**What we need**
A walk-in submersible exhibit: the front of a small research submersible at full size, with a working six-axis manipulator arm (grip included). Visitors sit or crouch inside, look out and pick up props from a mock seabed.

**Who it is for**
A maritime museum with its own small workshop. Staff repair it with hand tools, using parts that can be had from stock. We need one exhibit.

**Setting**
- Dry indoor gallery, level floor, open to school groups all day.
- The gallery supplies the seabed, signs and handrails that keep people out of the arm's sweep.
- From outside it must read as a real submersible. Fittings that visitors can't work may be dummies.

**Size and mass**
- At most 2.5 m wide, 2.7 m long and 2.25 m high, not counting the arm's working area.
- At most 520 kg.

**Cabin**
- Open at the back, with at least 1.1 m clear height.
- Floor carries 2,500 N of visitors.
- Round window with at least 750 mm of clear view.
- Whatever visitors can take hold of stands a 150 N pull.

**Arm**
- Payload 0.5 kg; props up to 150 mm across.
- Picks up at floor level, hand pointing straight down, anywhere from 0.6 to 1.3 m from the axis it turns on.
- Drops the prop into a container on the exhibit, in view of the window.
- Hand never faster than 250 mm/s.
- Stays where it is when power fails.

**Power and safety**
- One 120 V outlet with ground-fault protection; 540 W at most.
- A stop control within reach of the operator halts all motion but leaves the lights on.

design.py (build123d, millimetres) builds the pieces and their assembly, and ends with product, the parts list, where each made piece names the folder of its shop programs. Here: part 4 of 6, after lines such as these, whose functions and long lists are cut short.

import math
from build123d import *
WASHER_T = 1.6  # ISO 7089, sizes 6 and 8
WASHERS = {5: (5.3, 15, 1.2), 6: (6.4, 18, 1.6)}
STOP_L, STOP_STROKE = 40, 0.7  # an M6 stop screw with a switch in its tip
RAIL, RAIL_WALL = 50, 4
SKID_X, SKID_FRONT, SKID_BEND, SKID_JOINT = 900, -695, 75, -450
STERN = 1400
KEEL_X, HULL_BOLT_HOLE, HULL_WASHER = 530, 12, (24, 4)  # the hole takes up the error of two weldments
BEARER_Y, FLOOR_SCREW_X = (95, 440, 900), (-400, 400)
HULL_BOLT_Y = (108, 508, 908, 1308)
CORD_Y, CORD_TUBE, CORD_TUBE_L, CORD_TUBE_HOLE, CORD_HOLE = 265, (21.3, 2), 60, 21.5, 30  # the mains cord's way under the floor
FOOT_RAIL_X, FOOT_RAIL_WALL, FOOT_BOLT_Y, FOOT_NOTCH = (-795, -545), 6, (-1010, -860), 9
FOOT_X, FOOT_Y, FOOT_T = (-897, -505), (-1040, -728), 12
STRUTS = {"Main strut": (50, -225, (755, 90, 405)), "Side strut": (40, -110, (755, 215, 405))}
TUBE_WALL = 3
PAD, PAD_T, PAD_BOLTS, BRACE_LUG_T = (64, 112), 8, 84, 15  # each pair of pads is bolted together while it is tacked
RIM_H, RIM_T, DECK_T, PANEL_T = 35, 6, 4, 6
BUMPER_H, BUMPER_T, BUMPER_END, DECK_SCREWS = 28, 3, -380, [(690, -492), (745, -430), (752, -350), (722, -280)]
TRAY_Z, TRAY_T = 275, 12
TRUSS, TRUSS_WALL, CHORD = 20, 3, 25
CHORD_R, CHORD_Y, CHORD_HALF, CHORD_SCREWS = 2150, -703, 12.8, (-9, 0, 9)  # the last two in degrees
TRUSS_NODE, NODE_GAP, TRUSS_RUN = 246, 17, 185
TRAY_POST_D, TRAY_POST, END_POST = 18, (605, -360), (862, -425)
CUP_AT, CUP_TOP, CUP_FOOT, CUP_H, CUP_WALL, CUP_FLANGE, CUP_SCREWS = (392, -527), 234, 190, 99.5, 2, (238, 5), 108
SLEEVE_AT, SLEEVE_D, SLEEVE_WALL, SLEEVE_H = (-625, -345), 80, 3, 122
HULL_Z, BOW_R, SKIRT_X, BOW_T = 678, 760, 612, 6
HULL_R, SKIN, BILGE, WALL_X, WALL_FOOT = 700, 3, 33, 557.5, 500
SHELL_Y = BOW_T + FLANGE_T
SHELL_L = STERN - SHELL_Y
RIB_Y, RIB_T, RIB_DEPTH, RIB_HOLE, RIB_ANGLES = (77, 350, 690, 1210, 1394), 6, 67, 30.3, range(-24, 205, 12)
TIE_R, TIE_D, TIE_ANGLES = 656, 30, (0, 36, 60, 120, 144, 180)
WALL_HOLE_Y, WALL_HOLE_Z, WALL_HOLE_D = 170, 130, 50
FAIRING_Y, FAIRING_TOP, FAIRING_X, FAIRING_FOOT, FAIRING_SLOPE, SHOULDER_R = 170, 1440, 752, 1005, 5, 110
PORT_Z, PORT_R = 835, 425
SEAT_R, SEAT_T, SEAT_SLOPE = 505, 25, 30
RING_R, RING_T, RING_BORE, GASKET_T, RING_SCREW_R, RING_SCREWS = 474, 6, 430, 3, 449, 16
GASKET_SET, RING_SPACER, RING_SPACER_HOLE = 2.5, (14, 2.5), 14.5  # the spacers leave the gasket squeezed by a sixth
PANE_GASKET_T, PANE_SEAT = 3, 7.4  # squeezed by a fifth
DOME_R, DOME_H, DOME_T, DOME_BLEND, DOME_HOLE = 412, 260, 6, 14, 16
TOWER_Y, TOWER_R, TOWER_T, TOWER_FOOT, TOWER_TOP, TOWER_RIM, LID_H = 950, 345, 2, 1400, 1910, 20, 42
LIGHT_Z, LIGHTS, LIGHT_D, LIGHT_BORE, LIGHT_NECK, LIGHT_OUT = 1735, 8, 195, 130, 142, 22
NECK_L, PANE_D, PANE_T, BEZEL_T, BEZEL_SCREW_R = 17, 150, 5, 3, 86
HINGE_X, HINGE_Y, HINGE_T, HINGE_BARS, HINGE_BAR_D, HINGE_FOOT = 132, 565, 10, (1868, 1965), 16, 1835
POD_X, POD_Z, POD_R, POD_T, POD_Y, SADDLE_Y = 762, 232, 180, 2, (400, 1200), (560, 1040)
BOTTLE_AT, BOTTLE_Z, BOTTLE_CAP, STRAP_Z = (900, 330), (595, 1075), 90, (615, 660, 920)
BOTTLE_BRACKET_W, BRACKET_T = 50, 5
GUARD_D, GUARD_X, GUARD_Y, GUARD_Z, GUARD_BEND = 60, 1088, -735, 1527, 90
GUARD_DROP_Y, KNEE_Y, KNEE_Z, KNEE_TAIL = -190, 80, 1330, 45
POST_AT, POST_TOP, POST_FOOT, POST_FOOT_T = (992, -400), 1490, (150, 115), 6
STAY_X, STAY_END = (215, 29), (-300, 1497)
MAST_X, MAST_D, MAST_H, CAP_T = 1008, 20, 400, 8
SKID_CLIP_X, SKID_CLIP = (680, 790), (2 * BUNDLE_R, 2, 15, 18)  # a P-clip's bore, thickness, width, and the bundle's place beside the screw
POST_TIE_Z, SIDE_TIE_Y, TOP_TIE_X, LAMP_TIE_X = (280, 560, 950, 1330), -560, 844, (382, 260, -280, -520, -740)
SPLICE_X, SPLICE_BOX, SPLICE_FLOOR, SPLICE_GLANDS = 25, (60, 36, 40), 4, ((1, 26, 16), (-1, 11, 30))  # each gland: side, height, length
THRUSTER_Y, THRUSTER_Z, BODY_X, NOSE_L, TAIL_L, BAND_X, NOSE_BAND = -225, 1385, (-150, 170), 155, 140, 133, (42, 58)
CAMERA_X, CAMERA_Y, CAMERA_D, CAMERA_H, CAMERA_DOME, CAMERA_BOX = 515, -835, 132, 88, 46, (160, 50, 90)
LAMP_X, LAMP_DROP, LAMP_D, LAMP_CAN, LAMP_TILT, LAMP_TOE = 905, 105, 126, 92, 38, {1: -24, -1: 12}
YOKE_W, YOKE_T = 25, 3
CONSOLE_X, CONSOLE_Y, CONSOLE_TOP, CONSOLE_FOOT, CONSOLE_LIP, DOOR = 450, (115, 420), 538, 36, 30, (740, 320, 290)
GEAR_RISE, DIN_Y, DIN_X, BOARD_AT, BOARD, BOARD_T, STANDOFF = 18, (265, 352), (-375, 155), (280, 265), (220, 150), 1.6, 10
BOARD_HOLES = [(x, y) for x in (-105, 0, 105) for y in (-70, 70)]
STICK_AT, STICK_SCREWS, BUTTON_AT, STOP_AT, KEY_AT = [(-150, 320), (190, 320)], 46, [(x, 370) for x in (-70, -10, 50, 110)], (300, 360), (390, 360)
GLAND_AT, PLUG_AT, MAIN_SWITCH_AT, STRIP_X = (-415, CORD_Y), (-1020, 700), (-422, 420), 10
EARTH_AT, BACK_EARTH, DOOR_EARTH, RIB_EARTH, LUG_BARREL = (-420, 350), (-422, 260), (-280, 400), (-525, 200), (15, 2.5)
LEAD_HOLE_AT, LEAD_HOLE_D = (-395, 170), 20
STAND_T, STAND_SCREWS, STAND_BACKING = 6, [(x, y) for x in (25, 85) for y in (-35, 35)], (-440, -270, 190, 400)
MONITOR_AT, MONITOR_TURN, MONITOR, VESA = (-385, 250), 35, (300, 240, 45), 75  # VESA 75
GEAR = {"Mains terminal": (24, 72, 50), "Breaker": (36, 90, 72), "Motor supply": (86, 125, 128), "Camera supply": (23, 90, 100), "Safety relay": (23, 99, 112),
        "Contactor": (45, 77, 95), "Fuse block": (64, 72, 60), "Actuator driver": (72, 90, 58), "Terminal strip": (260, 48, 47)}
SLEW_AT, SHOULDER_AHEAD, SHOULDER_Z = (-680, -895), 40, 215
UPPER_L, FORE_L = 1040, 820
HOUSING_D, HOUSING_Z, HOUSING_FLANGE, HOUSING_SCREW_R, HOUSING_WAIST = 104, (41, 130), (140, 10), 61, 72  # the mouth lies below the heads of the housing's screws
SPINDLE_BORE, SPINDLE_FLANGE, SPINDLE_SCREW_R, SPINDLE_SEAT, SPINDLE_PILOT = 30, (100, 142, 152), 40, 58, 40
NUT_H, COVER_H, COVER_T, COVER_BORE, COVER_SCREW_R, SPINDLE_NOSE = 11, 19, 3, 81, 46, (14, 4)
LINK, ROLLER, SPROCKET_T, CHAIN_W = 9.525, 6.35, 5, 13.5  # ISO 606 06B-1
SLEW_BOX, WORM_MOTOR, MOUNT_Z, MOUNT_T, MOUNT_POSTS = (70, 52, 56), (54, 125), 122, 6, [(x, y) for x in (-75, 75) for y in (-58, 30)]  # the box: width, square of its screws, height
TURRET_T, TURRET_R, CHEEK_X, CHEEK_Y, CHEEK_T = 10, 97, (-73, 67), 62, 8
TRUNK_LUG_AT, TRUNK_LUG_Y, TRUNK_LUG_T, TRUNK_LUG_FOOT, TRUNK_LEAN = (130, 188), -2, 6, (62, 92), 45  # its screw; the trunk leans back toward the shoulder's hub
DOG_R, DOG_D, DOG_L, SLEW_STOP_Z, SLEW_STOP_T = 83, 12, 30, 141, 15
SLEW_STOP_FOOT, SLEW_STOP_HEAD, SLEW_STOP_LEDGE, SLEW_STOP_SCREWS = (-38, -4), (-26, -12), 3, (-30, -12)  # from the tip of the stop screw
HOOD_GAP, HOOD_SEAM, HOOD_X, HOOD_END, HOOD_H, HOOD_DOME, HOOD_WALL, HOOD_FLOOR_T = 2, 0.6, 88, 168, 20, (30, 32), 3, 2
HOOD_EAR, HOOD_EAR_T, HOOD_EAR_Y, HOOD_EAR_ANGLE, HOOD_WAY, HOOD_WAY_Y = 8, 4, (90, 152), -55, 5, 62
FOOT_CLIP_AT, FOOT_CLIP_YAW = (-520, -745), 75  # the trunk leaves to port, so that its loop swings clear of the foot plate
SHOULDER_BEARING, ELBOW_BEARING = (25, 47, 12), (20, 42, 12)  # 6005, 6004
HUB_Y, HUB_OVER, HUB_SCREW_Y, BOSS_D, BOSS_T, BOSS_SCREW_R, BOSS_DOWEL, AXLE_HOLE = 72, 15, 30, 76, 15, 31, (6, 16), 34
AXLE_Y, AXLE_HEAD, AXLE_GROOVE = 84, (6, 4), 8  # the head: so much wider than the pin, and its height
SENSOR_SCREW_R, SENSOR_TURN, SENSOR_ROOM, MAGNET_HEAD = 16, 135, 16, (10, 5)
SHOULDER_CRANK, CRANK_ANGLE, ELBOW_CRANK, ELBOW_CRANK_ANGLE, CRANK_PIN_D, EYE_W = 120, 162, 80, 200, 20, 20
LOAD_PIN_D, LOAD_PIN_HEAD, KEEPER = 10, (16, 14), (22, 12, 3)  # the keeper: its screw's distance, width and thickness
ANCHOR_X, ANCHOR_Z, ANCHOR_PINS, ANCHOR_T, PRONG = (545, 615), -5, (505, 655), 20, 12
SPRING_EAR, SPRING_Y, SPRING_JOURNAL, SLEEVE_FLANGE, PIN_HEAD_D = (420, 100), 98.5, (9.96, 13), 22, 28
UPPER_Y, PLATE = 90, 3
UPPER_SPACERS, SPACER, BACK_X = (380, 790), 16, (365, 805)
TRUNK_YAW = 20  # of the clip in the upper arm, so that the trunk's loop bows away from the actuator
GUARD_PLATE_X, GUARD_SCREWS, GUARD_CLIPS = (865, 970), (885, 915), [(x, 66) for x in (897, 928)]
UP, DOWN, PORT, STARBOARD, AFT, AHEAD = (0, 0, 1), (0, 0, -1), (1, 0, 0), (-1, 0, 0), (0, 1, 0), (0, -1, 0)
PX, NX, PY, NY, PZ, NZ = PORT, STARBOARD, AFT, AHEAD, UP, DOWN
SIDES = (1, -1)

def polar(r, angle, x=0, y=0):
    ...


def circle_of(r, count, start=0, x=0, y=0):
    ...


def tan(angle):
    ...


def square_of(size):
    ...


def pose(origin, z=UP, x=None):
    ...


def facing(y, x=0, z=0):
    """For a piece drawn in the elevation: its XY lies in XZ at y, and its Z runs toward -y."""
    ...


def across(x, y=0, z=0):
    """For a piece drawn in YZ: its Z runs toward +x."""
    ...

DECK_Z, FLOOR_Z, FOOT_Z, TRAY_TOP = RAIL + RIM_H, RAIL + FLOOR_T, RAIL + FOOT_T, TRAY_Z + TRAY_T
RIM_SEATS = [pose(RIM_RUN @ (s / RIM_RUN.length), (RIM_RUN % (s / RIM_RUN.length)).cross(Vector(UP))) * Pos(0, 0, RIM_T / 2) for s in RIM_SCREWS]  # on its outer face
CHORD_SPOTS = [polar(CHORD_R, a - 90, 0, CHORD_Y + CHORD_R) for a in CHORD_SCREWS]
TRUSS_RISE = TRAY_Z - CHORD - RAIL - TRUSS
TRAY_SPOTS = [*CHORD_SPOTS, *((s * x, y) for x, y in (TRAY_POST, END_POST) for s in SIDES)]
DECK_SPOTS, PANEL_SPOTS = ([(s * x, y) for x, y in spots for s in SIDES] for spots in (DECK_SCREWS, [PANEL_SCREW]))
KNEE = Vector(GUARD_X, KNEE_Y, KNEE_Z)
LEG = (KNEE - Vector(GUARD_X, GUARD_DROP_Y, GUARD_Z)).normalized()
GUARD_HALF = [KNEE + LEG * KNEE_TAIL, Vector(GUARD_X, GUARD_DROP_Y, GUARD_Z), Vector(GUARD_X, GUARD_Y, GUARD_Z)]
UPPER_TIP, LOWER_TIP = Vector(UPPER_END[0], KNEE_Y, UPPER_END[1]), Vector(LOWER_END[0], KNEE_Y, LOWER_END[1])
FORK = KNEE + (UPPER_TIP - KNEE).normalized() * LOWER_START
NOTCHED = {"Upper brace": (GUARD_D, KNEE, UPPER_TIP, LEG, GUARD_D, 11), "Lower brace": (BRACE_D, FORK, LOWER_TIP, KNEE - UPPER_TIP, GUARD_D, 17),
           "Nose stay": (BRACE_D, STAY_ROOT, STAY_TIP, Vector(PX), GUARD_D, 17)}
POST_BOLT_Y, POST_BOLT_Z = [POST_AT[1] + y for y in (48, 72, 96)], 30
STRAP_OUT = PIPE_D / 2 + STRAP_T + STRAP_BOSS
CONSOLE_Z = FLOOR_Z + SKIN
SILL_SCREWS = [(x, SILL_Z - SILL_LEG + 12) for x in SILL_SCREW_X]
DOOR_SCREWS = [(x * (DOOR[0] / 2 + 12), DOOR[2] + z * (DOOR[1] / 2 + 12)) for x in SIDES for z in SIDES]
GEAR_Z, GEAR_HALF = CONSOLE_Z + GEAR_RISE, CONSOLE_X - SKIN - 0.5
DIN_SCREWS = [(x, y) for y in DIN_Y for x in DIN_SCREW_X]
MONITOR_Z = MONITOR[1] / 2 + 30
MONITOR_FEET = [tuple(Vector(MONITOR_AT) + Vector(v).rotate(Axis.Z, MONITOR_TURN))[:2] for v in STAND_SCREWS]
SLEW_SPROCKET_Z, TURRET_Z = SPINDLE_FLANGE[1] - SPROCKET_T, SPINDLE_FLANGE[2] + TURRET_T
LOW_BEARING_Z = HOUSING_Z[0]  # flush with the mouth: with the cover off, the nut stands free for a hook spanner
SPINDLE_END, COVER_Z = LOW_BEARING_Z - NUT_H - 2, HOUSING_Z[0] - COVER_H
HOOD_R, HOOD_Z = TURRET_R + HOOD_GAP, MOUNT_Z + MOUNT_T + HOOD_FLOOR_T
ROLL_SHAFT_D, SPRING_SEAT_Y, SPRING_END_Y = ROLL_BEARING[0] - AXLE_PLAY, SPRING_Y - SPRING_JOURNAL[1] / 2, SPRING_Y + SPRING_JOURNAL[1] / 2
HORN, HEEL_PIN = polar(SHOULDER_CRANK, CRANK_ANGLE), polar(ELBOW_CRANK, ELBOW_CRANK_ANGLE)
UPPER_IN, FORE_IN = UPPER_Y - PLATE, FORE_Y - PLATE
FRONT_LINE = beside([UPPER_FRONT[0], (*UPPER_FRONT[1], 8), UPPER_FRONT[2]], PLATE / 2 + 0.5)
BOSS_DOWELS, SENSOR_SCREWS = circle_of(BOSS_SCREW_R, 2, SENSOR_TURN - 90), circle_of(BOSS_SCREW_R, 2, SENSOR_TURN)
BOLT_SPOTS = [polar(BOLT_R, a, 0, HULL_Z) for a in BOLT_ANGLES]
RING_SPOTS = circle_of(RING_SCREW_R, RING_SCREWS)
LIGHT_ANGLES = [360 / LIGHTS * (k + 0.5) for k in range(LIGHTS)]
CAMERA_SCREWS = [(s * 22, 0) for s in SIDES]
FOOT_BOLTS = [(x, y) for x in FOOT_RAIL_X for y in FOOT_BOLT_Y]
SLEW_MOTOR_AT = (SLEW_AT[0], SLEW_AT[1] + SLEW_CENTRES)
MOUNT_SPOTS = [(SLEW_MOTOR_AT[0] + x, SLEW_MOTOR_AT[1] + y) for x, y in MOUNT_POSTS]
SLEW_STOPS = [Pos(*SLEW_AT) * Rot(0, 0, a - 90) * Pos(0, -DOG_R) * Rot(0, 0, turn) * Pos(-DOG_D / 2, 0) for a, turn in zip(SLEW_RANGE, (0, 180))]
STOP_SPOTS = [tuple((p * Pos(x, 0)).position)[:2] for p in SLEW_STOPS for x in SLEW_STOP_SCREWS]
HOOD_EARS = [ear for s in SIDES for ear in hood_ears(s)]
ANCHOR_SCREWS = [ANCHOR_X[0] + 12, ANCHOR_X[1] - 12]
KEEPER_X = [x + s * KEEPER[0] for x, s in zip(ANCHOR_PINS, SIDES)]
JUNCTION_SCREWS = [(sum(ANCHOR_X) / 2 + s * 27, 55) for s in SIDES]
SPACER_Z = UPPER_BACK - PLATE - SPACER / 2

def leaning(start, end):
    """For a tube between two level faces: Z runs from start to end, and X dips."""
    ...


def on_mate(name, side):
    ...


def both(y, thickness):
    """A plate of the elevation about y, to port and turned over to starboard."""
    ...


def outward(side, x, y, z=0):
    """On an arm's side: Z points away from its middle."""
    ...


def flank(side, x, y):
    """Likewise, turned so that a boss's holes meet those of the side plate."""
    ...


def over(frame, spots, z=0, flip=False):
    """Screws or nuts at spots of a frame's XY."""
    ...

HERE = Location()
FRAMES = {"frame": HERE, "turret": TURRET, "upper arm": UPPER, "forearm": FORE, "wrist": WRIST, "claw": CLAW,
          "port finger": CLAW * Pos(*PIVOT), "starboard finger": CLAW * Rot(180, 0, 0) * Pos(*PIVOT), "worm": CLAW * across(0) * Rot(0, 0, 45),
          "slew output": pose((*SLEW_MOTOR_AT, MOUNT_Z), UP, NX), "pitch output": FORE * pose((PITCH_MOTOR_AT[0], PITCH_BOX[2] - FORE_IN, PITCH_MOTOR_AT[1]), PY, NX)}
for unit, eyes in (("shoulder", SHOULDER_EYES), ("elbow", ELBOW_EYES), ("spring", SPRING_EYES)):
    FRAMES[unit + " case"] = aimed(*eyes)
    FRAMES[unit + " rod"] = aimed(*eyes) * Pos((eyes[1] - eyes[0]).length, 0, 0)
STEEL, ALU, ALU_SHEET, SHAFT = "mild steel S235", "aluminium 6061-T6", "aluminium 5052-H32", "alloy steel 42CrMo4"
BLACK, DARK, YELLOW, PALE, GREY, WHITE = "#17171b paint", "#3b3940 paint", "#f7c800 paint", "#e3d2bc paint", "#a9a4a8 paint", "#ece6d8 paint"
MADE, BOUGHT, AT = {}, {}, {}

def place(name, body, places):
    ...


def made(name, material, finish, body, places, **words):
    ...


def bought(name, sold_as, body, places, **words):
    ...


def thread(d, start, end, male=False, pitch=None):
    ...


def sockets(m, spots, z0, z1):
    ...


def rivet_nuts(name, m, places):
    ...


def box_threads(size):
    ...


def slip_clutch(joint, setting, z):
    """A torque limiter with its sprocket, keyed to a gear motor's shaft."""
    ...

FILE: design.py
def stop_switches(body, tips, nut):
    bought("Stop switch", "stop screw with a built-in end switch, M6 x 40, hardened tip for 5 kN, break contact 24 V 20 mA", body, tips, finish="steel", material="steel", grams=9,
           threads=[thread(6, (0, 0, -STOP_STROKE), (0, 0, -STOP_L), True)])
    bought("Stop nut", "ISO4035 M6", body, [p * nut for p in tips])


def dowels(name, size, body, places):
    bought(name, f"ISO2338 {size[0]}x{size[1]}", body, places, finish="steel")


# Skid, deck and truss: one weldment
made("Skid bow", STEEL, BLACK, "frame", Pos(0, 0, RAIL / 2))
made("Side rail", STEEL, BLACK, "frame", [pose((s * SKID_X, SKID_JOINT, RAIL / 2), PY, NX) for s in SIDES])
made("Cross rail", STEEL, BLACK, "frame", [across(RAIL / 2 - SKID_X, y, RAIL / 2) for y in (SKID_JOINT + RAIL / 2, STERN - RAIL / 2)])
made("Keel rail", STEEL, BLACK, "frame", [pose((s * KEEL_X, SKID_JOINT + RAIL, RAIL / 2), PY, NX) for s in SIDES])
made("Floor bearer", STEEL, BLACK, "frame", [across(RAIL / 2 - KEEL_X, y, RAIL / 2) for y in BEARER_Y])
made("Cord tube", STEEL, BLACK, "frame", [across(s * KEEL_X, CORD_Y, RAIL / 2) for s in SIDES])
bought("Cord grommet", "push-in rubber grommet for a 17 mm bore and a 9 mm cord", "frame", [pose((s * CORD_TUBE_L / 2 - KEEL_X, CORD_Y, RAIL / 2), (s, 0, 0)) for s in SIDES],
       finish="black rubber", material="rubber", grams=2)
bought("Rail plug", "ribbed plug for square tube 50 x 4", "frame", [pose((s * SKID_X, STERN, RAIL / 2), PY, PX) for s in SIDES], finish="black plastic", material="PE", grams=12)
bought("Foot plug", "ribbed plug for square tube 50 x 6", "frame", [pose((x, FOOT_Y[0], RAIL / 2), NY, PX) for x in FOOT_RAIL_X], finish="black plastic", material="PE", grams=12)
made("Foot rail", STEEL, BLACK, "frame", [pose((x, SKID_FRONT, RAIL / 2), NX, NY) for x in FOOT_RAIL_X])
for strut_name, (_, foot_y, (hx, hy, hz)) in STRUTS.items():
    made(strut_name, STEEL, BLACK, "frame", [leaning((s * SKID_X, foot_y, RAIL), (s * hx, hy, hz)) for s in SIDES])
PAD_PLACES = [Pos(s * x, y, z) for _, _, (x, y, z) in STRUTS.values() for s in SIDES]
PAD_PLACES += [pose((s * tip.X, tip.Y, tip.Z), (s * (tip - start).X, 0, (tip - start).Z), AFT) * Rot(0, 0, 90) for start, tip in ((KNEE, UPPER_TIP), (FORK, LOWER_TIP)) for s in SIDES]
made("Strut plate", STEEL, BLACK, "frame", PAD_PLACES[:4])
made("Brace plate", STEEL, BLACK, "frame", PAD_PLACES[4:])
made("Deck rim", STEEL, DARK, "frame", [Pos(0, 0, RAIL + RIM_H / 2) * Rot(0, a, 0) for a in (0, 180)])
made("Deck plate", STEEL, "#6d625c paint", "frame", Pos(0, 0, DECK_Z))
made("Deck panel", ALU_SHEET, "#e6d21a paint", "frame", Pos(0, 0, DECK_Z + DECK_T))
bought("Deck nut", "CLINCH M6", "frame", over(HERE, PANEL_SPOTS + DECK_SPOTS, DECK_Z, True))
bought("Panel screw", "ISO7380 M6x16", "frame", over(HERE, PANEL_SPOTS, DECK_Z + DECK_T + PANEL_T))
bought("Deck screw", "ISO7380 M6x10", "frame", over(HERE, DECK_SPOTS, DECK_Z + DECK_T))
BUMPERS = [p for _, p in AT["Deck rim"]]
made("Bumper", "rubber EPDM", "black rubber", "frame", BUMPERS)
bought("Rim screw", "ISO7380 M6x10", "frame", [p * seat * Pos(0, 0, BUMPER_T) for p in BUMPERS for seat in RIM_SEATS])
made("Bottom chord", STEEL, DARK, "frame", across(-TRUSS_NODE - 2 * NODE_GAP, SKID_FRONT, RAIL + TRUSS / 2))


def diagonal(side, way):
    foot = Vector(side * (TRUSS_NODE + way * NODE_GAP), SKID_FRONT, RAIL + TRUSS)
    x = foot.X + side * way * TRUSS_RUN
    run = Vector(x - foot.X, CHORD_Y + CHORD_R - math.sqrt(CHORD_R ** 2 - x * x) - foot.Y).normalized() * TRUSS_RUN
    return leaning(foot, foot + run + Vector(0, 0, TRUSS_RISE))


made("Diagonal", STEEL, DARK, "frame", [diagonal(s, w) for s in SIDES for w in SIDES])
made("Top chord", STEEL, DARK, "frame", Pos(0, 0, TRAY_Z - CHORD / 2))
made("Tray post", STEEL, DARK, "frame", [Pos(s * TRAY_POST[0], TRAY_POST[1], DECK_Z + DECK_T) for s in SIDES])
made("End post", STEEL, BLACK, "frame", [Pos(s * END_POST[0], END_POST[1], RAIL) for s in SIDES])
made("Tray", "acrylic", "smoked clear", "frame", Pos(0, 0, TRAY_Z))
bought("Tray washer", "large washer ISO 7093, size 6", "frame", over(HERE, TRAY_SPOTS, TRAY_TOP), finish="stainless steel", material="steel", grams=3)
rivet_nuts("Tray nut", 6, over(HERE, CHORD_SPOTS, TRAY_Z))
bought("Tray screw", "ISO7380 M6x25", "frame", over(HERE, TRAY_SPOTS, TRAY_TOP + WASHERS[6][2]))
made("Cup flange", ALU_SHEET, BLACK, "frame", Pos(*CUP_AT, TRAY_TOP))
made("Cup", "aluminium 3003-H14", BLACK, "frame", Pos(*CUP_AT, TRAY_TOP + CUP_FLANGE[1]))
bought("Cup washer", "large washer ISO 7093, size 5", "frame", over(HERE, circle_of(CUP_SCREWS, 6, 30, *CUP_AT), TRAY_Z, True), finish="stainless steel", material="steel", grams=1.5)
bought("Cup screw", "ISO7380 M5x25", "frame", over(HERE, circle_of(CUP_SCREWS, 6, 30, *CUP_AT), TRAY_Z - WASHERS[5][2], True))
bought("Cup nut", "ISO7040 M5", "frame", over(HERE, circle_of(CUP_SCREWS, 6, 30, *CUP_AT), TRAY_TOP + CUP_FLANGE[1]))
made("Sleeve", "PVC", "#8f8a92 plastic", "frame", Pos(*SLEEVE_AT, TRAY_TOP))

# Hull: one weldment
made("Hull shell", ALU_SHEET, YELLOW, "frame", facing(STERN, 0, HULL_Z), inside="#2b2c33 paint")
made("Hull wall", ALU_SHEET, YELLOW, "frame", both(SHELL_Y + SHELL_L / 2, SHELL_L))
made("Bow flange", ALU_SHEET, YELLOW, "frame", facing(SHELL_Y))
made("Rib", ALU_SHEET, DARK, "frame", [facing(y + RIB_T) for y in RIB_Y])
bought("Rib trim", "padded edge trim for 6 mm plate, 12 x 16", "frame", [p for _, p in AT["Rib"]], finish="black rubber", material="rubber EPDM", grams=420)
made("Tie", ALU, DARK, "frame", [facing(STERN, *polar(TIE_R, a, 0, HULL_Z)) for a in TIE_ANGLES])
bought("Tie plug", "ribbed plug for 30 mm tube", "frame", [p * pose((0, 0, 0), DOWN) for _, p in AT["Tie"]], finish="black plastic", material="PE", grams=4)
made("Fairing", ALU_SHEET, YELLOW, "frame", facing(STERN))
made("Fairing end", ALU_SHEET, YELLOW, "frame", [facing(FAIRING_Y + SKIN), facing(STERN)])
made("Strut lug", ALU_SHEET, YELLOW, "frame", [p for _, _, head in STRUTS.values() for p in both(head[1], PAD_T)])
for lug_name in ("Upper lug", "Lower lug"):
    made(lug_name, ALU_SHEET, YELLOW, "frame", both(KNEE_Y, BRACE_LUG_T))
made("Lug pad", ALU_SHEET, YELLOW, "frame", [p * Pos(0, 0, PAD_T) for p in PAD_PLACES])
PAD_SPOTS = [(0, s * PAD_BOLTS / 2) for s in SIDES]
PAD_TOPS, PAD_BACKS = ([q for p in PAD_PLACES for q in over(p, PAD_SPOTS, z, not z)] for z in (2 * PAD_T, 0))
bought("Strut screw", "ISO4762 M8x16", "frame", PAD_TOPS[:8], finish="blackened steel")
bought("Brace screw", "ISO4762 M8x30", "frame", PAD_BACKS[8:], finish="blackened steel")
bought("Brace nut", "ISO7040 M8", "frame", PAD_TOPS[8:], finish="blackened steel")
HULL_BOLTS = [(s * KEEL_X, y) for s in SIDES for y in HULL_BOLT_Y]
rivet_nuts("Keel nut", 6, over(HERE, HULL_BOLTS, RAIL))
made("Hull washer", STEEL, "zinc steel", "frame", over(HERE, HULL_BOLTS, RAIL + SKIN))
bought("Hull bolt", "ISO4017 M6x20", "frame", over(HERE, HULL_BOLTS, RAIL + SKIN + HULL_WASHER[1]))
TOWER = Pos(0, TOWER_Y) * Rot(0, 0, 90 + LIGHT_ANGLES[0])
made("Tower", ALU_SHEET, YELLOW, "frame", TOWER * Pos(0, 0, TOWER_FOOT), inside="#2b2c33 paint")
made("Tower rim", "aluminium 6063-T6", PALE, "frame", TOWER * Pos(0, 0, TOWER_TOP - TOWER_RIM / 2))
# The hatch is a dummy and is welded shut
made("Lid rim", ALU_SHEET, YELLOW, "frame", TOWER * Pos(0, 0, TOWER_TOP))
made("Lid", ALU_SHEET, YELLOW, "frame", TOWER * Pos(0, 0, TOWER_TOP + LID_H))
made("Hinge bracket", ALU_SHEET, YELLOW, "frame", Pos(0, 0, HINGE_FOOT))
made("Hinge strap", ALU_SHEET, PALE, "frame", [across(HINGE_X), across(-HINGE_X - HINGE_T)])
made("Hinge bar", ALU, BLACK, "frame", [across(-HINGE_X - HINGE_T - 4, HINGE_Y + 12, z) for z in HINGE_BARS])
LIGHT_PLACES = [TOWER * Rot(0, 0, a) * pose((TOWER_R, 0, LIGHT_Z), PX, PY) for a in LIGHT_ANGLES]
made("Port collar", ALU, PALE, "frame", LIGHT_PLACES)
made("Pane gasket", "rubber EPDM", "black rubber", "frame", [p * Pos(0, 0, LIGHT_OUT - PANE_SEAT) for p in LIGHT_PLACES])
made("Pane", "acrylic", "clear", "frame", [p * Pos(0, 0, LIGHT_OUT - PANE_T) for p in LIGHT_PLACES])
made("Bezel", ALU_SHEET, "aluminium", "frame", [p * Pos(0, 0, LIGHT_OUT) for p in LIGHT_PLACES])
bought("Bezel screw", "ISO7380 M5x12", "frame", [q for p in LIGHT_PLACES for q in over(p, circle_of(BEZEL_SCREW_R, 6), LIGHT_OUT + BEZEL_T)])
made("Saddle", ALU_SHEET, YELLOW, "frame", [both(y, RIB_T)[k] for k in (0, 1) for y in SADDLE_Y])
made("Pod", ALU_SHEET, "#f2d400 paint", "frame", [pose((s * POD_X, POD_Y[0], POD_Z), PY, DOWN) for s in SIDES])
made("Pod end", ALU_SHEET, "#f2d400 paint", "frame", [pose((s * POD_X, y, POD_Z), way, DOWN) for s in SIDES for y, way in zip(POD_Y, (NY, PY))])
made("Bottle bracket", ALU_SHEET, YELLOW, "frame", both(BOTTLE_AT[1], BOTTLE_BRACKET_W))
made("Floor", "plywood", "dark grey paint", "frame", Pos(0, 0, RAIL))
rivet_nuts("Floor nut", 6, over(HERE, [(x, y) for y in BEARER_Y for x in FLOOR_SCREW_X], RAIL))
bought("Floor screw", "ISO7380 M6x25", "frame", over(HERE, [(x, BEARER_Y[2]) for x in FLOOR_SCREW_X], FLOOR_Z))

# Bow and viewport
PORT_FACE = facing(0, 0, PORT_Z)
DOME_Z = SEAT_T + GASKET_SET
made("Bow plate", ALU_SHEET, YELLOW, "frame", facing(BOW_T))
bought("Port trim", "rubber angle trim 15 x 10", "frame", facing(BOW_T, 0, PORT_Z), finish="black rubber", material="rubber EPDM", grams=190)
bought("Bow bolt", "ISO7380 M10x30", "frame", over(facing(0), BOLT_SPOTS))
bought("Bow nut", "ISO7040 M10", "frame", over(facing(SHELL_Y), BOLT_SPOTS, 0, True))
made("Port seat", "MDF", PALE, "frame", PORT_FACE)
made("Gasket", "rubber EPDM", "black rubber", "frame", PORT_FACE * Pos(0, 0, SEAT_T))
# The dome window is bought from a maker of such windows, like a pane of glass
bought("Dome", "acrylic dome window 824 mm with a drilled flange, 6 mm", "frame", PORT_FACE * Pos(0, 0, DOME_Z), finish="clear", material="acrylic", grams=6500)
made("Port ring", ALU_SHEET, YELLOW, "frame", PORT_FACE * Pos(0, 0, DOME_Z + DOME_T))
made("Ring spacer", "stainless steel 304", "stainless steel", "frame", over(PORT_FACE, RING_SPOTS))
bought("Ring screw", "ISO7380 M8x55", "frame", over(PORT_FACE, RING_SPOTS, DOME_Z + DOME_T + RING_T))
bought("Ring nut", "ISO7040 M8", "frame", over(PORT_FACE, RING_SPOTS, -BOW_T, True))

# Gas bottles and thruster: dummies
BOTTLES = [Pos(s * BOTTLE_AT[0], BOTTLE_AT[1]) * Rot(0, 0, 90 + 90 * s) for s in SIDES]
THRUSTER = pose((0, THRUSTER_Y, THRUSTER_Z), PX, UP)
made("Bottle", "PVC", WHITE, "frame", [p * Pos(0, 0, BOTTLE_Z[0]) for p in BOTTLES])
made("Bottle end", "PA12", WHITE, "frame", [p * pose((0, 0, z), way, PX) for p in BOTTLES for z, way in zip(BOTTLE_Z, (DOWN, UP))])
made("Thruster body", "PVC", GREY, "frame", THRUSTER * Pos(0, 0, BODY_X[0]))
made("Thruster nose", "PA12", GREY, "frame", THRUSTER * pose((0, 0, BODY_X[0]), DOWN, PX))
made("Nose band", "PETG", "black plastic", "frame", THRUSTER * pose((0, 0, BODY_X[0]), DOWN, PX))
made("Thruster tail", "PA12", GREY, "frame", THRUSTER * Pos(0, 0, BODY_X[1]))
made("Shroud", "PVC", GREY, "frame", THRUSTER * Pos(0, 0, BODY_X[1] + TAIL_L))
STRAPS = [*(p * Pos(0, 0, z) for p in BOTTLES for z in STRAP_Z), *(THRUSTER * Pos(0, 0, s * BAND_X) for s in SIDES)]
bought("Strap", "pipe clamp 160 mm with M8 boss", "frame", STRAPS, finish=BLACK, material="steel", grams=260, threads=[thread(8, (STRAP_OUT, 0, 0), (STRAP_OUT - 13, 0, 0))])
bought("Strap screw", "ISO4762 M8x16", "frame", [p * pose((STRAP_OUT + (BRACKET_T if k < 6 else RIB_T), 0, 0), PX) for k, p in enumerate(STRAPS)])

# Guard: one weldment
made("Guard loop", STEEL, BLACK, "frame", HERE)
for tube_name in NOTCHED:
    made(tube_name, STEEL, BLACK, "frame", [on_mate(tube_name, s) for s in SIDES])
made("Nose plate", STEEL, BLACK, "frame", pose((0, *STAY_END), (0, STAY_END[0] - GUARD_Y, STAY_END[1] - GUARD_Z), PX) * Rot(0, 0, 90))
made("Thruster bar", STEEL, BLACK, "frame", Pos(0, THRUSTER_Y, THRUSTER_Z + STRAP_OUT))
made("Post", STEEL, BLACK, "frame", Pos(*POST_AT, POST_FOOT_T))
made("Tube cap", STEEL, BLACK, "frame", [*(pose((s * GUARD_X, GUARD_HALF[0].Y, GUARD_HALF[0].Z), LEG) for s in SIDES), Pos(*POST_AT, POST_TOP)])
made("Post foot", STEEL, BLACK, "frame", facing(POST_AT[1] + POST_FOOT[0] - 40, SKID_X + RAIL / 2))
rivet_nuts("Post nut", 6, [pose((SKID_X + RAIL / 2, y, POST_BOLT_Z), PX, PY) for y in POST_BOLT_Y])
bought("Post bolt", "ISO4017 M6x20", "frame", [pose((SKID_X + RAIL / 2 + POST_FOOT_T, y, POST_BOLT_Z), PX, PY) for y in POST_BOLT_Y])
made("Post link", STEEL, BLACK, "frame", facing(POST_AT[1] + PAD_T / 2))
made("Loop lug", STEEL, BLACK, "frame", across(GUARD_X - PAD_T / 2))
made("Side loop", STEEL, BLACK, "frame", HERE)
made("Mast", STEEL, BLACK, "frame", Pos(MAST_X, POST_AT[1], POST_TOP + CAP_T))

# The leads of lamps and camera are clipped to the skid's bow, and tied to the post and the guard; each tie's X points at them
SKID_CLIPS = [pose((x, SKID_FRONT + RAIL / 2, RAIL / 2), AFT, NX) for x in SKID_CLIP_X]
bought("Skid clip", f"P-clip {SKID_CLIP[0]} mm", "frame", SKID_CLIPS, finish="black plastic", material="PA6", grams=3)
bought("Skid clip screw", "ISO7380 M4x8", "frame", [p * Pos(0, 0, SKID_CLIP[1]) for p in SKID_CLIPS])
GUARD_TIES = [*(Pos(*POST_AT, z) * Rot(0, 0, 190) for z in POST_TIE_Z), pose((GUARD_X, SIDE_TIE_Y, GUARD_Z), AHEAD, (-1, 0, 1)), pose((TOP_TIE_X, GUARD_Y, GUARD_Z), NX, (0, 1, 2))]
LAMP_TIES = [pose((x, GUARD_Y, GUARD_Z), NX, (0, 1, 2) if x > SPLICE_X else AFT) for x in LAMP_TIE_X]
for tie_name, seats in (("Cable tie", GUARD_TIES), ("Lamp tie", LAMP_TIES)):
    bought(tie_name, "cable tie 7.6 x 300", "frame", seats, finish="black plastic", material="PA6", grams=3)
SPLICE = Pos(SPLICE_X, GUARD_Y, GUARD_Z + GUARD_D / 2)
bought("Splice box", "junction box with a 2-pole terminal block, a tube saddle and two glands, 24 V 4 A", "frame", SPLICE, finish="black plastic", material="PA6", grams=45)
rivet_nuts("Splice nut", 6, [SPLICE])
bought("Splice screw", "ISO4762 M6x16", "frame", SPLICE * Pos(0, 0, SPLICE_FLOOR), finish="blackened steel")
CAMERA = Pos(CAMERA_X, CAMERA_Y, GUARD_Z + GUARD_D / 2)
made("Camera box", STEEL, BLACK, "frame", across(CAMERA_X - CAMERA_BOX[2] / 2, GUARD_Y - 55, GUARD_Z + GUARD_D / 2 + CAMERA_BOX[1] / 2))
CAMERA_NAME = "dome camera 12 V 4 W, composite video out"
bought("Camera", CAMERA_NAME, "frame", CAMERA, finish="black plastic", material="ABS", grams=600, threads=sockets(5, CAMERA_SCREWS, 0, -10))
bought("Camera dome", CAMERA_NAME, "frame", CAMERA * Pos(0, 0, -CAMERA_H), finish="#10142a plastic", material="PC", grams=50)
bought("Camera screw", "ISO4762 M5x10", "frame", over(CAMERA, CAMERA_SCREWS, TUBE_WALL))
YOKES = [Pos(s * LAMP_X, GUARD_Y, GUARD_Z - GUARD_D / 2) * Rot(0, 0, LAMP_TOE[s]) for s in SIDES]
LAMPS = [p * Pos(0, 0, -LAMP_DROP) * Rot(90 + LAMP_TILT, 0, 0) for p in YOKES]
made("Lamp yoke", STEEL, BLACK, "frame", [p * facing(YOKE_W / 2) for p in YOKES])
rivet_nuts("Yoke nut", 6, [p * Rot(180, 0, 0) for p in YOKES])
bought("Yoke screw", "ISO4762 M6x16", "frame", [p * pose((0, 0, -YOKE_T), DOWN) for p in YOKES])
LAMP_NAME = "LED spot lamp 24 V 18 W, blue-white"
bought("Lamp", LAMP_NAME, "frame", LAMPS, finish=BLACK, material="aluminium", grams=900, threads=[thread(6, (s * LAMP_CAN / 2, 0, 0), (s * (LAMP_CAN / 2 - 10), 0, 0)) for s in SIDES])
bought("Lamp lens", LAMP_NAME, "frame", [p * Pos(0, 0, 92) for p in LAMPS], finish="#a8dcff plastic", material="PC", grams=40)
bought("Lamp screw", "ISO4762 M6x12", "frame", [p * pose((s * (LAMP_CAN / 2 + YOKE_T), 0, 0), (s, 0, 0)) for p in LAMPS for s in SIDES])

# Console
DESK, BACK = Pos(0, 0, CONSOLE_TOP), pose((0, CONSOLE_Y[1] + SKIN / 2, 0), PY, NX)
made("Gear plate", ALU_SHEET, "aluminium", "frame", across(-GEAR_HALF))
made("Console", ALU_SHEET, DARK, "frame", across(-CONSOLE_X))
made("Console back", ALU_SHEET, DARK, "frame", across(-CONSOLE_X))
made("Console end", ALU_SHEET, DARK, "frame", [across(CONSOLE_X - SKIN), across(-CONSOLE_X)])
made("Console door", ALU_SHEET, DARK, "frame", BACK)
made("Sill", ALU_SHEET, DARK, "frame", across(-CONSOLE_X))
bought("Sill nut", "CLINCH M5", "frame", over(facing(CONSOLE_Y[0] + SKIN / 2), SILL_SCREWS, 0, True))
bought("Sill screw", "ISO7380 M5x10", "frame", over(facing(CONSOLE_Y[0] - SKIN / 2), SILL_SCREWS, SKIN))
bought("Door nut", "CLINCH M5", "frame", over(BACK, DOOR_SCREWS, -SKIN, True))
bought("Door screw", "ISO7380 M5x8", "frame", over(BACK, DOOR_SCREWS, TOWER_T))
bought("Console screw", "ISO7380 M6x30", "frame", over(HERE, [(x, y) for x in FLOOR_SCREW_X for y in BEARER_Y[:2]], CONSOLE_Z + SKIN))
bought("DIN rail", "DIN rail TH35-7.5 x 530", "frame", [Pos(0, y, GEAR_Z) for y in DIN_Y], finish="zinc steel", material="steel", grams=180)
bought("Rail nut", "CLINCH M5", "frame", over(HERE, DIN_SCREWS, GEAR_Z - SKIN, True))
bought("Rail screw", "ISO7380 M5x8", "frame", over(HERE, DIN_SCREWS, GEAR_Z + 1))
# Gear plate, console, door and hull have an earth stud each; its serrated washer cuts through the paint
EARTHS = [(Pos(*EARTH_AT, GEAR_Z), SKIN), (pose((BACK_EARTH[0], CONSOLE_Y[1] - SKIN / 2, BACK_EARTH[1]), NY, DOWN), SKIN),
          (pose((DOOR_EARTH[0], CONSOLE_Y[1] + SKIN / 2, DOOR_EARTH[1]), NY, DOWN), TOWER_T), (pose((RIB_EARTH[0], RIB_Y[1], RIB_EARTH[1]), NY, DOWN), RIB_T)]
bought("Earth stud", "ISO7380 M5x16", "frame", [p * pose((0, 0, -t), DOWN) for p, t in EARTHS])
bought("Earth lock washer", "serrated lock washer DIN 6798 A, size 5", "frame", [p for p, _ in EARTHS], finish="stainless steel", material="steel", grams=0.4)
bought("Earth lug", "crimp ring lug for 2.5 mm2, hole 5.3", "frame", [p * Pos(0, 0, 1) for p, _ in EARTHS], finish="brass", material="brass", grams=1.5)
bought("Earth nut", "ISO7040 M5", "frame", [p * Pos(0, 0, 2) for p, _ in EARTHS])
GEAR_SOLD = [("Mains terminal", "finger-safe terminal block 250 V 20 A: live, neutral and seven earth ways", 70), ("Breaker", "ground-fault breaker 120 V 10 A, 2 poles", 220),
             ("Motor supply", "power supply 120 V to 24 V 20 A 480 W", 1600), ("Camera supply", "power supply 120 V to 12 V 2.5 A 30 W", 190),
             ("Safety relay", "two-channel safety relay 24 V with key reset", 200), ("Contactor", "safety contactor 24 V coil, 25 A DC", 480),
             ("Fuse block", "fuse block 24 V 25 A in two banks: fuses of 10, 6.3 and 6.3 A, and of 2, 1 and 1 A", 260),
             *[("Actuator driver", "reversing motor driver 24 V 12 A with a current limit, a current signal and inputs that rest low", 160)] * 2,
             ("Terminal strip", "terminal strip of 48 ways, 2.5 mm2, 24 V 20 A", 380)]
GEAR_AT, rail_x = {}, DIN_X[0] + 10
for unit, sold_as, grams in GEAR_SOLD:
    GEAR_AT.setdefault(unit, []).append((STRIP_X, DIN_Y[1]) if unit == "Terminal strip" else (rail_x + GEAR[unit][0] / 2, DIN_Y[0]))
    bought(unit, sold_as, "frame", Pos(*GEAR_AT[unit][-1], GEAR_Z), finish="light grey plastic", material="PC", grams=grams)
    rail_x += GEAR[unit][0] + 8
BOARD_Z = GEAR_Z + STANDOFF - SKIN
bought("Standoff", f"STANDOFF M3x{STANDOFF}", "frame", over(Pos(*BOARD_AT), BOARD_HOLES, GEAR_Z - SKIN))
made("Control board", "FR4", "green", "frame", Pos(*BOARD_AT, BOARD_Z))
bought("Board screw", "ISO4762 M3x8", "frame", over(Pos(*BOARD_AT), BOARD_HOLES, BOARD_Z + BOARD_T))
bought("Joystick", "two-axis spring-centred Hall joystick 5 V, 0.5 to 4.5 V", "frame", over(DESK, STICK_AT), finish="black plastic", material="PA6", grams=180)
bought("Joystick nut", "CLINCH M4", "frame", [q for p in STICK_AT for q in over(DESK * Pos(*p), square_of(STICK_SCREWS), -SKIN, True)])
bought("Joystick screw", "ISO7380 M4x10", "frame", [q for p in STICK_AT for q in over(DESK * Pos(*p), square_of(STICK_SCREWS), PLATE)])
PANEL_THREAD = [thread(22, (0, 0, 0), (0, 0, -14), True, 1.5)]
bought("Button", "push button 22 mm 24 V 2 A", "frame", over(DESK, BUTTON_AT), finish="#2060c0 plastic", material="PA6", grams=35, threads=PANEL_THREAD)
bought("Stop button", "emergency stop button 22 mm, two break contacts 24 V 3 A", "frame", over(DESK, [STOP_AT]), finish="#c0281e plastic", material="PA6", grams=60, threads=PANEL_THREAD)
bought("Key switch", "key switch 22 mm 24 V 3 A", "frame", over(DESK, [KEY_AT]), finish="chrome", material="zinc", grams=70, threads=PANEL_THREAD)
MAIN_SWITCH = Pos(MAIN_SWITCH_AT[0], 0, MAIN_SWITCH_AT[1]) * BACK
bought("Main switch", "key-operated main switch 22 mm, 2 poles, 120 V 10 A", "frame", MAIN_SWITCH, finish="chrome", material="zinc", grams=80, threads=PANEL_THREAD)
bought("Button nut", "panel nut M22x1.5", "frame", over(DESK, [*BUTTON_AT, STOP_AT, KEY_AT], -SKIN, True) + over(MAIN_SWITCH, [(0, 0)], -SKIN, True), finish="black plastic", material="PA6", grams=4,
       threads=[thread(22, (0, 0, 0), (0, 0, 6), pitch=1.5)])
STAND = DESK * Pos(*MONITOR_AT) * Rot(0, 0, MONITOR_TURN)
made("Stand backing", STEEL, "zinc steel", "frame", DESK * Pos(0, 0, -SKIN - STAND_T))
made("Monitor stand", STEEL, BLACK, "frame", STAND * facing(0))
bought("Stand screw", "ISO7380 M6x16", "frame", over(DESK, MONITOR_FEET, STAND_T))
bought("Monitor", "video monitor 14 inch 12 V 15 W, composite video in, VESA 75", "frame", STAND * across(0, 0, MONITOR_Z), finish="black plastic", material="ABS", grams=1800, threads=sockets(4, square_of(VESA), 0, 9))
bought("Monitor screw", "ISO7380 M4x12", "frame", over(STAND * across(0, 0, MONITOR_Z), square_of(VESA), -STAND_T, True))
GROMMET_SPOTS = [(WALL_X + SKIN / 2, WALL_HOLE_Y), (WALL_X + SKIN / 2, STERN + SHELL_Y - WALL_HOLE_Y)]
bought("Grommet", "rubber grommet for a 50 mm hole", "frame", [pose((s * (x - SKIN), y, WALL_HOLE_Z), (s, 0, 0)) for x, y in GROMMET_SPOTS for s in SIDES], finish="black rubber", material="rubber", grams=8)
for entry, s in (("Port entry", 1), ("Starboard entry", -1)):
    bought(entry, "membrane cable entry plate for a 50 mm hole, IP54, pierced for its cables", "frame", pose((s * (CONSOLE_X - SKIN), WALL_HOLE_Y, WALL_HOLE_Z), (s, 0, 0), (0, s, 0)),
           finish="black rubber", material="rubber", grams=18)
bought("Lead grommet", "rubber grommet for a 20 mm hole", "frame", DESK * Pos(*LEAD_HOLE_AT, -SKIN), finish="black rubber", material="rubber", grams=2)
GLAND = Pos(*GLAND_AT, GEAR_Z)
bought("Gland", "GLAND M16", "frame", GLAND)
bought("Gland nut", "gland nut M16x1.5", "frame", GLAND * pose((0, 0, -SKIN), DOWN), finish="black plastic", material="PA6", grams=3, threads=[thread(16, (0, 0, 0), (0, 0, 5), pitch=1.5)])
bought("Plug", "mains plug NEMA 5-15P 120 V 15 A with a built-in ground-fault interrupter", "frame", Pos(*PLUG_AT), finish="black plastic", material="PVC", grams=140)

# Slew base
BASE, SLEW_OUT = Pos(*SLEW_AT), FRAMES["slew output"]
made("Foot plate", ALU, "aluminium", "frame", Pos(0, 0, RAIL))
rivet_nuts("Foot nut", 12, over(HERE, FOOT_BOLTS, RAIL))
bought("Foot bolt", "ISO4017 M12x35", "frame", over(HERE, FOOT_BOLTS, FOOT_Z))
made("Slew housing", STEEL, "blackened steel", "frame", BASE)
bought("Housing screw", "ISO4762 M8x20", "frame", over(BASE, circle_of(HOUSING_SCREW_R, 6, 30), RAIL, True))
TAPER_NAME, TAPER_BACKS = "tapered roller bearing 32010, 50 x 80 x 20", [pose((0, 0, HOUSING_Z[1]), DOWN), Pos(0, 0, LOW_BEARING_Z)]
bought("Slew cup", TAPER_NAME, "frame", [BASE * p for p in TAPER_BACKS], finish="steel", material="steel", grams=140)
bought("Slew cone", TAPER_NAME, "turret", TAPER_BACKS, finish="steel", material="steel", grams=230)
made("Spindle", "steel C45", "steel", "turret", HERE, threads=[thread(50, (0, 0, SPINDLE_END), (0, 0, LOW_BEARING_Z + 2), True, 1.5)])
bought("Spindle nut", "lock nut KM10 M50x1.5 with locking insert", "turret", pose((0, 0, LOW_BEARING_Z), DOWN), finish="steel", material="steel", grams=140, threads=[thread(50, (0, 0, 0), (0, 0, NUT_H), pitch=1.5)])
made("Slew sprocket", "steel C45", "blackened steel", "turret", Pos(0, 0, SLEW_SPROCKET_Z))
bought("Spindle screw", "ISO7380 M8x25", "turret", over(HERE, circle_of(SPINDLE_SCREW_R, 6), SLEW_SPROCKET_Z, True))
made("Slew cover", STEEL, "zinc steel", "frame", BASE * Pos(0, 0, COVER_Z))
bought("Slew cover screw", "ISO7380 M4x25", "frame", over(BASE, circle_of(COVER_SCREW_R, 4, 45), COVER_Z, True))
made("Mount post", ALU, "aluminium", "frame", over(HERE, MOUNT_SPOTS, FOOT_Z))
bought("Post screw", "ISO7380 M6x25", "frame", over(HERE, MOUNT_SPOTS + STOP_SPOTS, RAIL, True))
made("Motor mount", ALU, "aluminium", "frame", Pos(*SLEW_MOTOR_AT, MOUNT_Z))
bought("Mount screw", "ISO7380 M6x16", "frame", over(Pos(*SLEW_MOTOR_AT), square_of(SLEW_BOX[1]), MOUNT_Z + MOUNT_T))
made("Hood floor", ALU_SHEET, "aluminium", "frame", BASE * Pos(0, 0, HOOD_Z - HOOD_FLOOR_T))
bought("Mount washer", "ISO7089 M6", "frame", over(HERE, MOUNT_SPOTS, HOOD_Z))
bought("Tension screw", "ISO7380 M6x20", "frame", over(HERE, MOUNT_SPOTS, HOOD_Z + WASHER_T))
for hood_name in ("Port hood", "Starboard hood"):
    made(hood_name, "PA12", "black plastic", "frame", BASE * Pos(0, 0, HOOD_Z))
bought("Hood nut", "CLINCH M4", "frame", [BASE * ear * pose((0, 0, HOOD_Z - HOOD_FLOOR_T), DOWN) for ear in HOOD_EARS])
bought("Hood screw", "ISO7380 M4x10", "frame", [BASE * ear * Pos(0, 0, HOOD_Z + HOOD_EAR_T) for ear in HOOD_EARS])
bought("Slew wiper", "V-ring seal V-100S", "frame", BASE, finish="black rubber", material="rubber", grams=20)
SLEW_MOTOR = "self-locking worm gear motor 24 V 40 W, 800:1, 3.75 rpm, 30 N m"
bought("Slew motor", SLEW_MOTOR, "frame", SLEW_OUT, finish=BLACK, material="aluminium", grams=2100, threads=box_threads(SLEW_BOX))
bought("Slew motor shaft", SLEW_MOTOR, "slew output", HERE, finish="steel", material="steel", grams=90)
slip_clutch("Slew", 32, SLEW_SPROCKET_Z - MOUNT_Z)
bought("Slew chain", "roller chain 06B-1, 60 links", "frame", Pos(*SLEW_MOTOR_AT, SLEW_SPROCKET_Z + SPROCKET_T / 2) * Rot(0, 0, -90), finish="blackened steel", material="steel", grams=230)
made("Turret plate", STEEL, "zinc steel", "turret", Pos(0, 0, SPINDLE_FLANGE[2]))
made("Turret cheek", STEEL, "zinc steel", "turret", [facing(y, SHOULDER_AHEAD, SHOULDER_Z) for y in (CHEEK_Y, CHEEK_T - CHEEK_Y)])
made("Trunk lug", STEEL, "zinc steel", "turret", facing(TRUNK_LUG_Y + TRUNK_LUG_T))
dowels("Slew dog", (DOG_D, DOG_L), "turret", Pos(0, -DOG_R, TURRET_Z - DOG_L))
made("Slew stop", ALU, "aluminium", "frame", [p * facing(SLEW_STOP_T / 2) for p in SLEW_STOPS])
stop_switches("frame", [p * across(0, 0, SLEW_STOP_Z) for p in SLEW_STOPS], pose((0, 0, SLEW_STOP_HEAD[0]), DOWN, PX))

# Shoulder and elbow: the hub and pin turn in two bearings in the upper arm's bosses. No angle sensor touches its pin, and each comes off by two screws of its own
PIVOTS = (("Shoulder", SHOULDER_BEARING, "6005", "turret", Pos(SHOULDER_AHEAD, 0, SHOULDER_Z), 0, 1), ("Elbow", ELBOW_BEARING, "6004", "forearm", HERE, UPPER_L, -1))
ANGLE_SENSOR = "contactless Hall angle sensor 5 V, 0.5 to 4.5 V over 360 degrees, for a magnet up to 1 mm off its axis, flange "
for joint, size, number, inner, centre, along, sensor_side in PIVOTS:
    made(joint + " hub", *((STEEL, "zinc steel") if inner == "turret" else (ALU, "aluminium")), inner, centre * facing(0))
    made(joint + " pin", SHAFT, "steel", inner, centre * outward(sensor_side, 0, 0))
    made(joint + " cap", STEEL, "zinc steel", inner, centre * outward(-sensor_side, 0, AXLE_Y))
    bought("Axle screw", "ISO7380 M8x16", inner, centre * outward(-sensor_side, 0, AXLE_Y + PLATE))
    bought("Hub screw", "ISO4026 M6x8", inner, [centre * pose((-(size[0] + HUB_OVER) / 2, s * HUB_SCREW_Y, 0), NX) for s in SIDES])
    made(joint + " boss", ALU, "aluminium", "upper arm", [flank(s, along, HUB_Y) for s in SIDES])
    bought(joint + " outer ring", "BEARING " + number, "upper arm", [outward(s, along, HUB_Y) for s in SIDES])
    bought(joint + " inner ring", "BEARING " + number, inner, [centre * outward(s, 0, HUB_Y) for s in SIDES])
    dowels("Boss dowel", BOSS_DOWEL, "upper arm", [q for s in SIDES for q in over(flank(s, along, UPPER_Y - BOSS_DOWEL[1]), BOSS_DOWELS)])
    bought("Boss screw", "ISO7380 M5x16", "upper arm", [q for s in SIDES for q in over(flank(s, along, UPPER_Y), circle_of(BOSS_SCREW_R, 4))])
    bought("Pivot sensor", ANGLE_SENSOR + "72 x 30", "upper arm", flank(sensor_side, along, UPPER_Y) * Rot(0, 0, SENSOR_TURN), finish="aluminium", material="aluminium", grams=45)
    bought("Sensor screw", "ISO7380 M4x16", "upper arm", over(flank(sensor_side, along, UPPER_Y), SENSOR_SCREWS, PLATE))
    bought("Sensor magnet", "rotor magnet for a Hall angle sensor, in a hexagon head with a stud M6 x 8", inner, centre * outward(sensor_side, 0, AXLE_Y + AXLE_HEAD[1]),
           finish="stainless steel", material="stainless steel", grams=5, threads=[thread(6, (0, 0, 0), (0, 0, -8), True)])
CRANKS = (("turret", Pos(SHOULDER_AHEAD + HORN[0], 0, SHOULDER_Z + HORN[1])), ("forearm", Pos(HEEL_PIN[0], 0, HEEL_PIN[1])))
made("Spring pin", SHAFT, "steel", "turret", CRANKS[0][1] * outward(1, 0, 0))
made("Crank pin", SHAFT, "steel", "forearm", CRANKS[1][1] * facing(0))
for (body, centre), ends in zip(CRANKS, ((-1,), SIDES)):
    made("Crank spacer", ALU, "aluminium", body, [centre * outward(s, 0, EYE_W / 2 + 0.3) for s in SIDES])
    made("Pin washer", STEEL, "zinc steel", body, [centre * outward(s, 0, CHEEK_Y) for s in ends])
    bought("Crank screw", "ISO7380 M8x16", body, [centre * outward(s, 0, CHEEK_Y + PLATE) for s in ends])
# Each eye of the gas spring turns on a journal, with 1 mm of end play behind a large washer
SPRING_FOOT, SPRING_HEAD = CRANKS[0][1] * outward(1, 0, 0), outward(1, SPRING_EAR[0], 0, SPRING_EAR[1])
made("Spring sleeve", SHAFT, "steel", "upper arm", SPRING_HEAD * Pos(0, 0, SPRING_SEAT_Y))
for body, seat in (("turret", SPRING_FOOT), ("upper arm", SPRING_HEAD)):
    bought("Eye washer", "large washer ISO 7093, size 6", body, seat * Pos(0, 0, SPRING_END_Y), finish="stainless steel", material="steel", grams=3)
bought("Spring foot bolt", "ISO7380 M6x12", "turret", SPRING_FOOT * Pos(0, 0, SPRING_END_Y + WASHERS[6][2]))
bought("Spring head bolt", "ISO7380 M6x30", "upper arm", SPRING_HEAD * Pos(0, 0, SPRING_END_Y + WASHERS[6][2]))
bought("Spring washer", "ISO7089 M6", "upper arm", SPRING_HEAD * pose((0, 0, UPPER_IN), DOWN))
bought("Spring nut", "ISO7040 M6", "upper arm", SPRING_HEAD * pose((0, 0, UPPER_IN - WASHER_T), DOWN))
SPRING_NAME = "gas traction spring 6/19, 300 N, stroke 130, with eyes"
bought("Gas spring", SPRING_NAME, "spring case", HERE, finish="steel", material="steel", grams=330)
bought("Gas spring rod", SPRING_NAME, "spring rod", HERE, finish="chrome", material="steel", grams=80)
for joint, sold_as, grams in (("Shoulder", "linear actuator 24 V 200 W, 4 kN, 17 mm/s, stroke 120, 20:1 gearhead, self-locking screw of 4 mm lead, two settable end switches, socket for winding by hand", 2700),
                              ("Elbow", "linear actuator 24 V 100 W, 2.5 kN, 14 mm/s, stroke 120, 20:1 gearhead, self-locking screw of 4 mm lead, two settable end switches, socket for winding by hand", 2000)):
    bought(joint + " actuator", sold_as, joint.lower() + " case", HERE, finish="#44464c paint", material="aluminium", grams=grams)
    bought(joint + " actuator rod", sold_as, joint.lower() + " rod", HERE, finish="stainless steel", material="steel", grams=380)

# Upper arm
made("Upper side", ALU, "aluminium", "upper arm", [facing(UPPER_Y), facing(-UPPER_IN)])
made("Upper front", ALU_SHEET, "aluminium", "upper arm", facing(UPPER_IN))
FRONT_WAY = Vector(FRONT_LINE[1][0] - FRONT_LINE[0][0], 0, FRONT_LINE[1][1] - FRONT_LINE[0][1])
bought("Front trim", "rubber edge trim for 3 mm plate, 7 x 12", "upper arm", pose((FRONT_LINE[0][0], 0, FRONT_LINE[0][1]), NY, FRONT_WAY), finish="black rubber", material="rubber EPDM", grams=7)
made("Anchor", ALU, "aluminium", "upper arm", Pos(0, 0, ANCHOR_Z - ANCHOR_T / 2))
bought("Anchor screw", "ISO7380 M8x20", "upper arm", [outward(s, x, UPPER_Y, ANCHOR_Z) for s in SIDES for x in ANCHOR_SCREWS], finish="blackened steel")
# Each actuator hangs on a pin that measures its force
PRONG_Y = EYE_W / 2 + 0.5 + PRONG
bought("Load pin", "load measuring pin 10 x 46 with keeper plate, 5 kN each way, 0.5 %, built-in amplifier 5 V, 0.5 to 4.5 V", "upper arm", [pose((x, PRONG_Y, ANCHOR_Z), PY, (s, 0, 0)) for x, s in zip(ANCHOR_PINS, SIDES)],
       finish="stainless steel", material="stainless steel", grams=55)
bought("Keeper screw", "ISO7380 M4x10", "upper arm", [outward(1, x, PRONG_Y + KEEPER[2], ANCHOR_Z) for x in KEEPER_X])
bought("Junction", "plug-in terminal block, 24 poles, 24 V 10 A", "upper arm", Pos(sum(ANCHOR_X) / 2, 55, ANCHOR_Z + ANCHOR_T / 2), finish="green plastic", material="PA6", grams=70)
bought("Junction screw", "ISO4762 M4x30", "upper arm", over(HERE, JUNCTION_SCREWS, ANCHOR_Z + ANCHOR_T / 2 + 22))
made("Link spacer", ALU, "aluminium", "upper arm", [Pos(x, 0, SPACER_Z) for x in UPPER_SPACERS])
bought("Spacer screw", "ISO7380 M6x16", "upper arm", [outward(s, x, UPPER_Y, SPACER_Z) for s in SIDES for x in UPPER_SPACERS], finish="blackened steel")
# The trunk is held on the foot plate, on the turret and in the upper arm; the forearm's cables are held behind the elbow guard
TRUNK_CLIPS = {"upper arm": pose((UPPER_SPACERS[0], 55, SPACER_Z - SPACER / 2), DOWN, (1, -tan(TRUNK_YAW), 0)), "frame": pose((*FOOT_CLIP_AT, FOOT_Z), UP, (tan(FOOT_CLIP_YAW), -1, 0)),
               "turret": pose((TRUNK_LUG_AT[0], TRUNK_LUG_Y, TRUNK_LUG_AT[1]), NY, (-tan(TRUNK_LEAN), 0, 1))}
for body, seat in TRUNK_CLIPS.items():
    bought("Trunk clip", "P-clip 22 mm", body, seat, finish="black plastic", material="PA6", grams=3)
    bought("Clip screw", "ISO7380 M4x8", body, seat * Pos(0, 0, 2))
ELBOW_CLIPS = [pose((x, y, 0), UP, NX) for x, y in GUARD_CLIPS]
place("Trunk clip", "upper arm", ELBOW_CLIPS)
bought("Guard clip screw", "ISO7380 M4x12", "upper arm", over(HERE, GUARD_CLIPS, -PLATE, True))
bought("Guard clip nut", "ISO10511 M4", "upper arm", over(HERE, GUARD_CLIPS, 2))
made("Upper cover", ALU_SHEET, "aluminium", "upper arm", Pos(0, 0, SPACER_Z + SPACER / 2))
